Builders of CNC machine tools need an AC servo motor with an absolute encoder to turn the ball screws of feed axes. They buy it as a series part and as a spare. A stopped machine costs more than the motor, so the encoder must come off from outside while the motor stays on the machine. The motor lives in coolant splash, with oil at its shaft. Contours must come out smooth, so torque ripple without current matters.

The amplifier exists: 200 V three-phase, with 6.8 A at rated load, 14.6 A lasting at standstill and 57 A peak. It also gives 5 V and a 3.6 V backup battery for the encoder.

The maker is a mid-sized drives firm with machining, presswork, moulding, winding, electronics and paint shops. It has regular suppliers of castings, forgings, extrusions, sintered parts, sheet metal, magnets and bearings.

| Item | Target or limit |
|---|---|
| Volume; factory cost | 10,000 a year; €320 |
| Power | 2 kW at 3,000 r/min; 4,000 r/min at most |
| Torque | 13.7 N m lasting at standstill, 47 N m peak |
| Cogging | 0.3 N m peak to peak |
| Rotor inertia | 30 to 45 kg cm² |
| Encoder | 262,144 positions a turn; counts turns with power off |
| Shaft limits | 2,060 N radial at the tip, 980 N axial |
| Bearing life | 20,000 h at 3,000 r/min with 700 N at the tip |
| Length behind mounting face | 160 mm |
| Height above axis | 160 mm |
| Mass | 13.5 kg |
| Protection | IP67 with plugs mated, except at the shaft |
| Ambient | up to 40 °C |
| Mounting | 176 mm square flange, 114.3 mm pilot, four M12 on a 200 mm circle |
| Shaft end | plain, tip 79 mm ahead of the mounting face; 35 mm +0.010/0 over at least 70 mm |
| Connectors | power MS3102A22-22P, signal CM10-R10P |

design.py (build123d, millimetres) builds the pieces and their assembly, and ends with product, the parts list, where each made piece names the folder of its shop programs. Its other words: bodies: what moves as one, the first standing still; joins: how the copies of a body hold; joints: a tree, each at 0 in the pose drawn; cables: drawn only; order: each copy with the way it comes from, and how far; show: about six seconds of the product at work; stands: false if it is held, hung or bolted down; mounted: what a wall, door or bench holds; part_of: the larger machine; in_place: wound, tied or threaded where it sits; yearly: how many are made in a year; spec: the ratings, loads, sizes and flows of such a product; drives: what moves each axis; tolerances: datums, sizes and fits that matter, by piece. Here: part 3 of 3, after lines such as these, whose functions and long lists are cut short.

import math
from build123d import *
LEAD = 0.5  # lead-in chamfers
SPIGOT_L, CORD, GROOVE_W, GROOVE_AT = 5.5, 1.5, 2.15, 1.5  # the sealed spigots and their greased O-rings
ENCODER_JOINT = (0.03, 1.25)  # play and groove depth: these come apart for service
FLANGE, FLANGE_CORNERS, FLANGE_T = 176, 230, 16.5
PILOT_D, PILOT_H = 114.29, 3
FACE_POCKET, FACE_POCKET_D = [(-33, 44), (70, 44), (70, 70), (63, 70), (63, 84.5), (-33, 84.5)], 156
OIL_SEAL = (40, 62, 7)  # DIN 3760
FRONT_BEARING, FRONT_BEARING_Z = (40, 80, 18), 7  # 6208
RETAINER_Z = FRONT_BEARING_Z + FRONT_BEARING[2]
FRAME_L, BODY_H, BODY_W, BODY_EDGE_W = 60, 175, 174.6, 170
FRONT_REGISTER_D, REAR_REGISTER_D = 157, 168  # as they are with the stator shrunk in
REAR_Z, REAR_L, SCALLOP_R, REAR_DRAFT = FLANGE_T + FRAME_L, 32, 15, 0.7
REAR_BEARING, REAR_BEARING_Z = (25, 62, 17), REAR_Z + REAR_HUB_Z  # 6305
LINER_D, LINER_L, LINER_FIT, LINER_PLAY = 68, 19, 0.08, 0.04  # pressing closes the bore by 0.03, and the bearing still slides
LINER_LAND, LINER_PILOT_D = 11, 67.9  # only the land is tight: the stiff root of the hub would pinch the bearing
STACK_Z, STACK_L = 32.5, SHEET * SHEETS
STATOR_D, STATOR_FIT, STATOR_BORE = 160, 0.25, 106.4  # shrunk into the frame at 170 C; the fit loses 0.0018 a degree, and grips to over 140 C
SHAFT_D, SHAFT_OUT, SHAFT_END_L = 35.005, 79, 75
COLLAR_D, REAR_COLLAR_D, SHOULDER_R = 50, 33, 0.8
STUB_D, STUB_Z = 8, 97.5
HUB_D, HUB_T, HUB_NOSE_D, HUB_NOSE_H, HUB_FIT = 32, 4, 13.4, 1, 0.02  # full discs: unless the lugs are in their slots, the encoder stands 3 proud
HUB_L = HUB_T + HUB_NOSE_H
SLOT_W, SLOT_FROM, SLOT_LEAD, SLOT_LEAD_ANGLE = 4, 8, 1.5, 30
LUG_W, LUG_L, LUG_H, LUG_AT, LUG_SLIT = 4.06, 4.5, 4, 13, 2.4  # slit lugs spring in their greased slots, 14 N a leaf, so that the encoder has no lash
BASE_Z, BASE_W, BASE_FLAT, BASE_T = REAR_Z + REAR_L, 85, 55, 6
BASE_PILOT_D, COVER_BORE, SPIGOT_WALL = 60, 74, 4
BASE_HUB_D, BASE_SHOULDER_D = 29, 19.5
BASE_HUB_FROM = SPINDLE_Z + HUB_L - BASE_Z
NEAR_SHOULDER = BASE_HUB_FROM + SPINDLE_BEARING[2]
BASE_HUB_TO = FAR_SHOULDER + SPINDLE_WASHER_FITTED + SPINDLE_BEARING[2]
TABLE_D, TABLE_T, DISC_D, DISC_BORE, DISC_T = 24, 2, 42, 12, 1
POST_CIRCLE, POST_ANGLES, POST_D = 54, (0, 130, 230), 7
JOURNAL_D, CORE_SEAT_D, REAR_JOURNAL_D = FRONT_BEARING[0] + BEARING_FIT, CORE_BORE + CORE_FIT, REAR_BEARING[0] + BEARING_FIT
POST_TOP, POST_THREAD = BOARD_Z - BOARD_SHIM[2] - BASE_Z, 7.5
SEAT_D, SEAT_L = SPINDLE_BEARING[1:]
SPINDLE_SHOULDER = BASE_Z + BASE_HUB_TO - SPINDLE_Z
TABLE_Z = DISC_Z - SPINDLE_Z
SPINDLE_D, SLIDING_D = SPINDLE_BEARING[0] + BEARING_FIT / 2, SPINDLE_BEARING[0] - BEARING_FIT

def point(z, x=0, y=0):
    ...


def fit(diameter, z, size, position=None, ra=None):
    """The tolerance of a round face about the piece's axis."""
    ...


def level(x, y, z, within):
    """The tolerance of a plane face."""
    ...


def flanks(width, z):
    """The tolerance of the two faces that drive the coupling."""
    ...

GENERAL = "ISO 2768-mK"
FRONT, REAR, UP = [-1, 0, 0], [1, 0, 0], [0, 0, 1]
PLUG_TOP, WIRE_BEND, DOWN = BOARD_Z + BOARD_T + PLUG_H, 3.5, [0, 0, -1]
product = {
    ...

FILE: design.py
    "tolerances": {
        "Front bracket": {"general": GENERAL, "datums": [[(PILOT_D + FACE_POCKET_D) / 4, 0, 0], [PILOT_D / 2, 0, -PILOT_H / 2]], "features": [
            fit(PILOT_D, -PILOT_H / 2, [-0.015, 0.01]), fit(OIL_SEAL[1], 0, "H8", 0.05), fit(FRONT_BEARING[1], FLANGE_T, "H6", 0.03, 0.8),
            fit(FRONT_REGISTER_D, FLANGE_T + GROOVE_AT / 2, "js6", 0.025)]},
        "Frame": {"general": GENERAL, "datums": [[BODY_EDGE_W / 2, 0, 0], [FRONT_REGISTER_D / 2, 0, SPIGOT_L]], "features": [
            fit(FRONT_REGISTER_D, SPIGOT_L, "H6"), fit(STATOR_D, FRAME_L / 2, "JS7", 0.03), fit(REAR_REGISTER_D, FRAME_L + GROOVE_AT / 2, "js6", 0.025)]},
        "Rear bracket": {"general": GENERAL, "datums": [[(BODY_W + REAR_REGISTER_D) / 4 + LEAD, 0, 0], [REAR_REGISTER_D / 2, 0, SPIGOT_L / 2]], "features": [
            fit(REAR_REGISTER_D, SPIGOT_L / 2, "H6"), fit(LINER_D, REAR_L / 2, "JS6", 0.025), fit(BASE_PILOT_D, REAR_L - SPIGOT_L / 2, "H7", 0.05)]},
        "Bearing liner": {"general": GENERAL, "features": [fit(REAR_BEARING[1] + LINER_PLAY, LINER_L / 2, "H6", 0.02, 0.8), fit(LINER_D + LINER_FIT, LINER_LAND / 2, "js6")]},
        "Shaft": {"general": GENERAL, "datums": [[(JOURNAL_D + COLLAR_D) / 4, 0, RETAINER_Z], [JOURNAL_D / 2, 0, FLANGE_T]], "features": [
            fit(SHAFT_D, -SHAFT_OUT / 2, [-0.005, 0.005], 0.02, 0.8), fit(JOURNAL_D, FLANGE_T, "js5", ra=0.4), fit(CORE_SEAT_D, STACK_Z + STACK_L / 2, "js6", 0.02),
            fit(REAR_JOURNAL_D, REAR_BEARING_Z + REAR_BEARING[2] / 2, "js5", 0.01, 0.4), fit(STUB_D + HUB_FIT, STUB_Z + HUB_L / 2, "js6")]},
        "Encoder base": {"general": GENERAL, "datums": [[(BASE_PILOT_D + BASE_W) / 4, 0, 0], [(BASE_PILOT_D - ENCODER_JOINT[0]) / 2, 0, -GROOVE_AT / 2]], "features": [
            fit(SEAT_D, BASE_HUB_FROM + SEAT_L / 2, "H6", 0.03), fit(SEAT_D, BASE_HUB_TO - SEAT_L / 2, "H6", 0.03),
            level((SEAT_D + BASE_SHOULDER_D) / 4, 0, NEAR_SHOULDER, 0.05), level(POST_CIRCLE / 2, POST_D / 3, POST_TOP, 0.05)]},
        "Encoder spindle": {"general": GENERAL, "features": [
            fit(STUB_D + HUB_FIT, HUB_L / 2, "js6"), fit(SLIDING_D, HUB_L + SEAT_L / 2, "js6"), fit(SPINDLE_D, SPINDLE_SHOULDER - SEAT_L / 2, "js6"),
            level(STUB_D / 2 + 0.3, 0, HUB_L, 0.03), level((DISC_BORE + TABLE_D) / 4, 0, TABLE_Z, 0.03)]},
        "Coupling hub": {"general": GENERAL, "features": [fit(STUB_D, HUB_L / 2, "JS6"), *flanks(SLOT_W, HUB_L / 2)]},
        "Coupling slider": {"general": GENERAL, "features": flanks(LUG_W, -LUG_H / 2)},
    },
    "show": [{"move": {"shaft": 90}, "seconds": 0.8}, {"move": {"shaft": 180}, "seconds": 0.8}, {"move": {"shaft": 1080}, "seconds": 2.2, "steady": True}, {"move": {"shaft": 0}, "seconds": 2.2}],
    "stands": False,
    "mounted": ["Front bracket-1"],
    "part_of": "CNC machine tool",
    "spec": {
        "size": [226.5, 176, 229], "grams": 12000, "volts": 200, "watts": 2000, "ip": 67, "rpm": 3000, "ambient": 40,
        "mates": [["Front bracket-1", "PCD 200"]],
        "loads": [{"on": "Shaft-1", "newtons": 2060, "way": DOWN, "at": point(-SHAFT_OUT)}, {"on": "Shaft-1", "newtons": 980, "way": REAR, "at": point(-SHAFT_OUT)},
                  {"joint": "shaft", "newton_metres": 47}],
    },
}
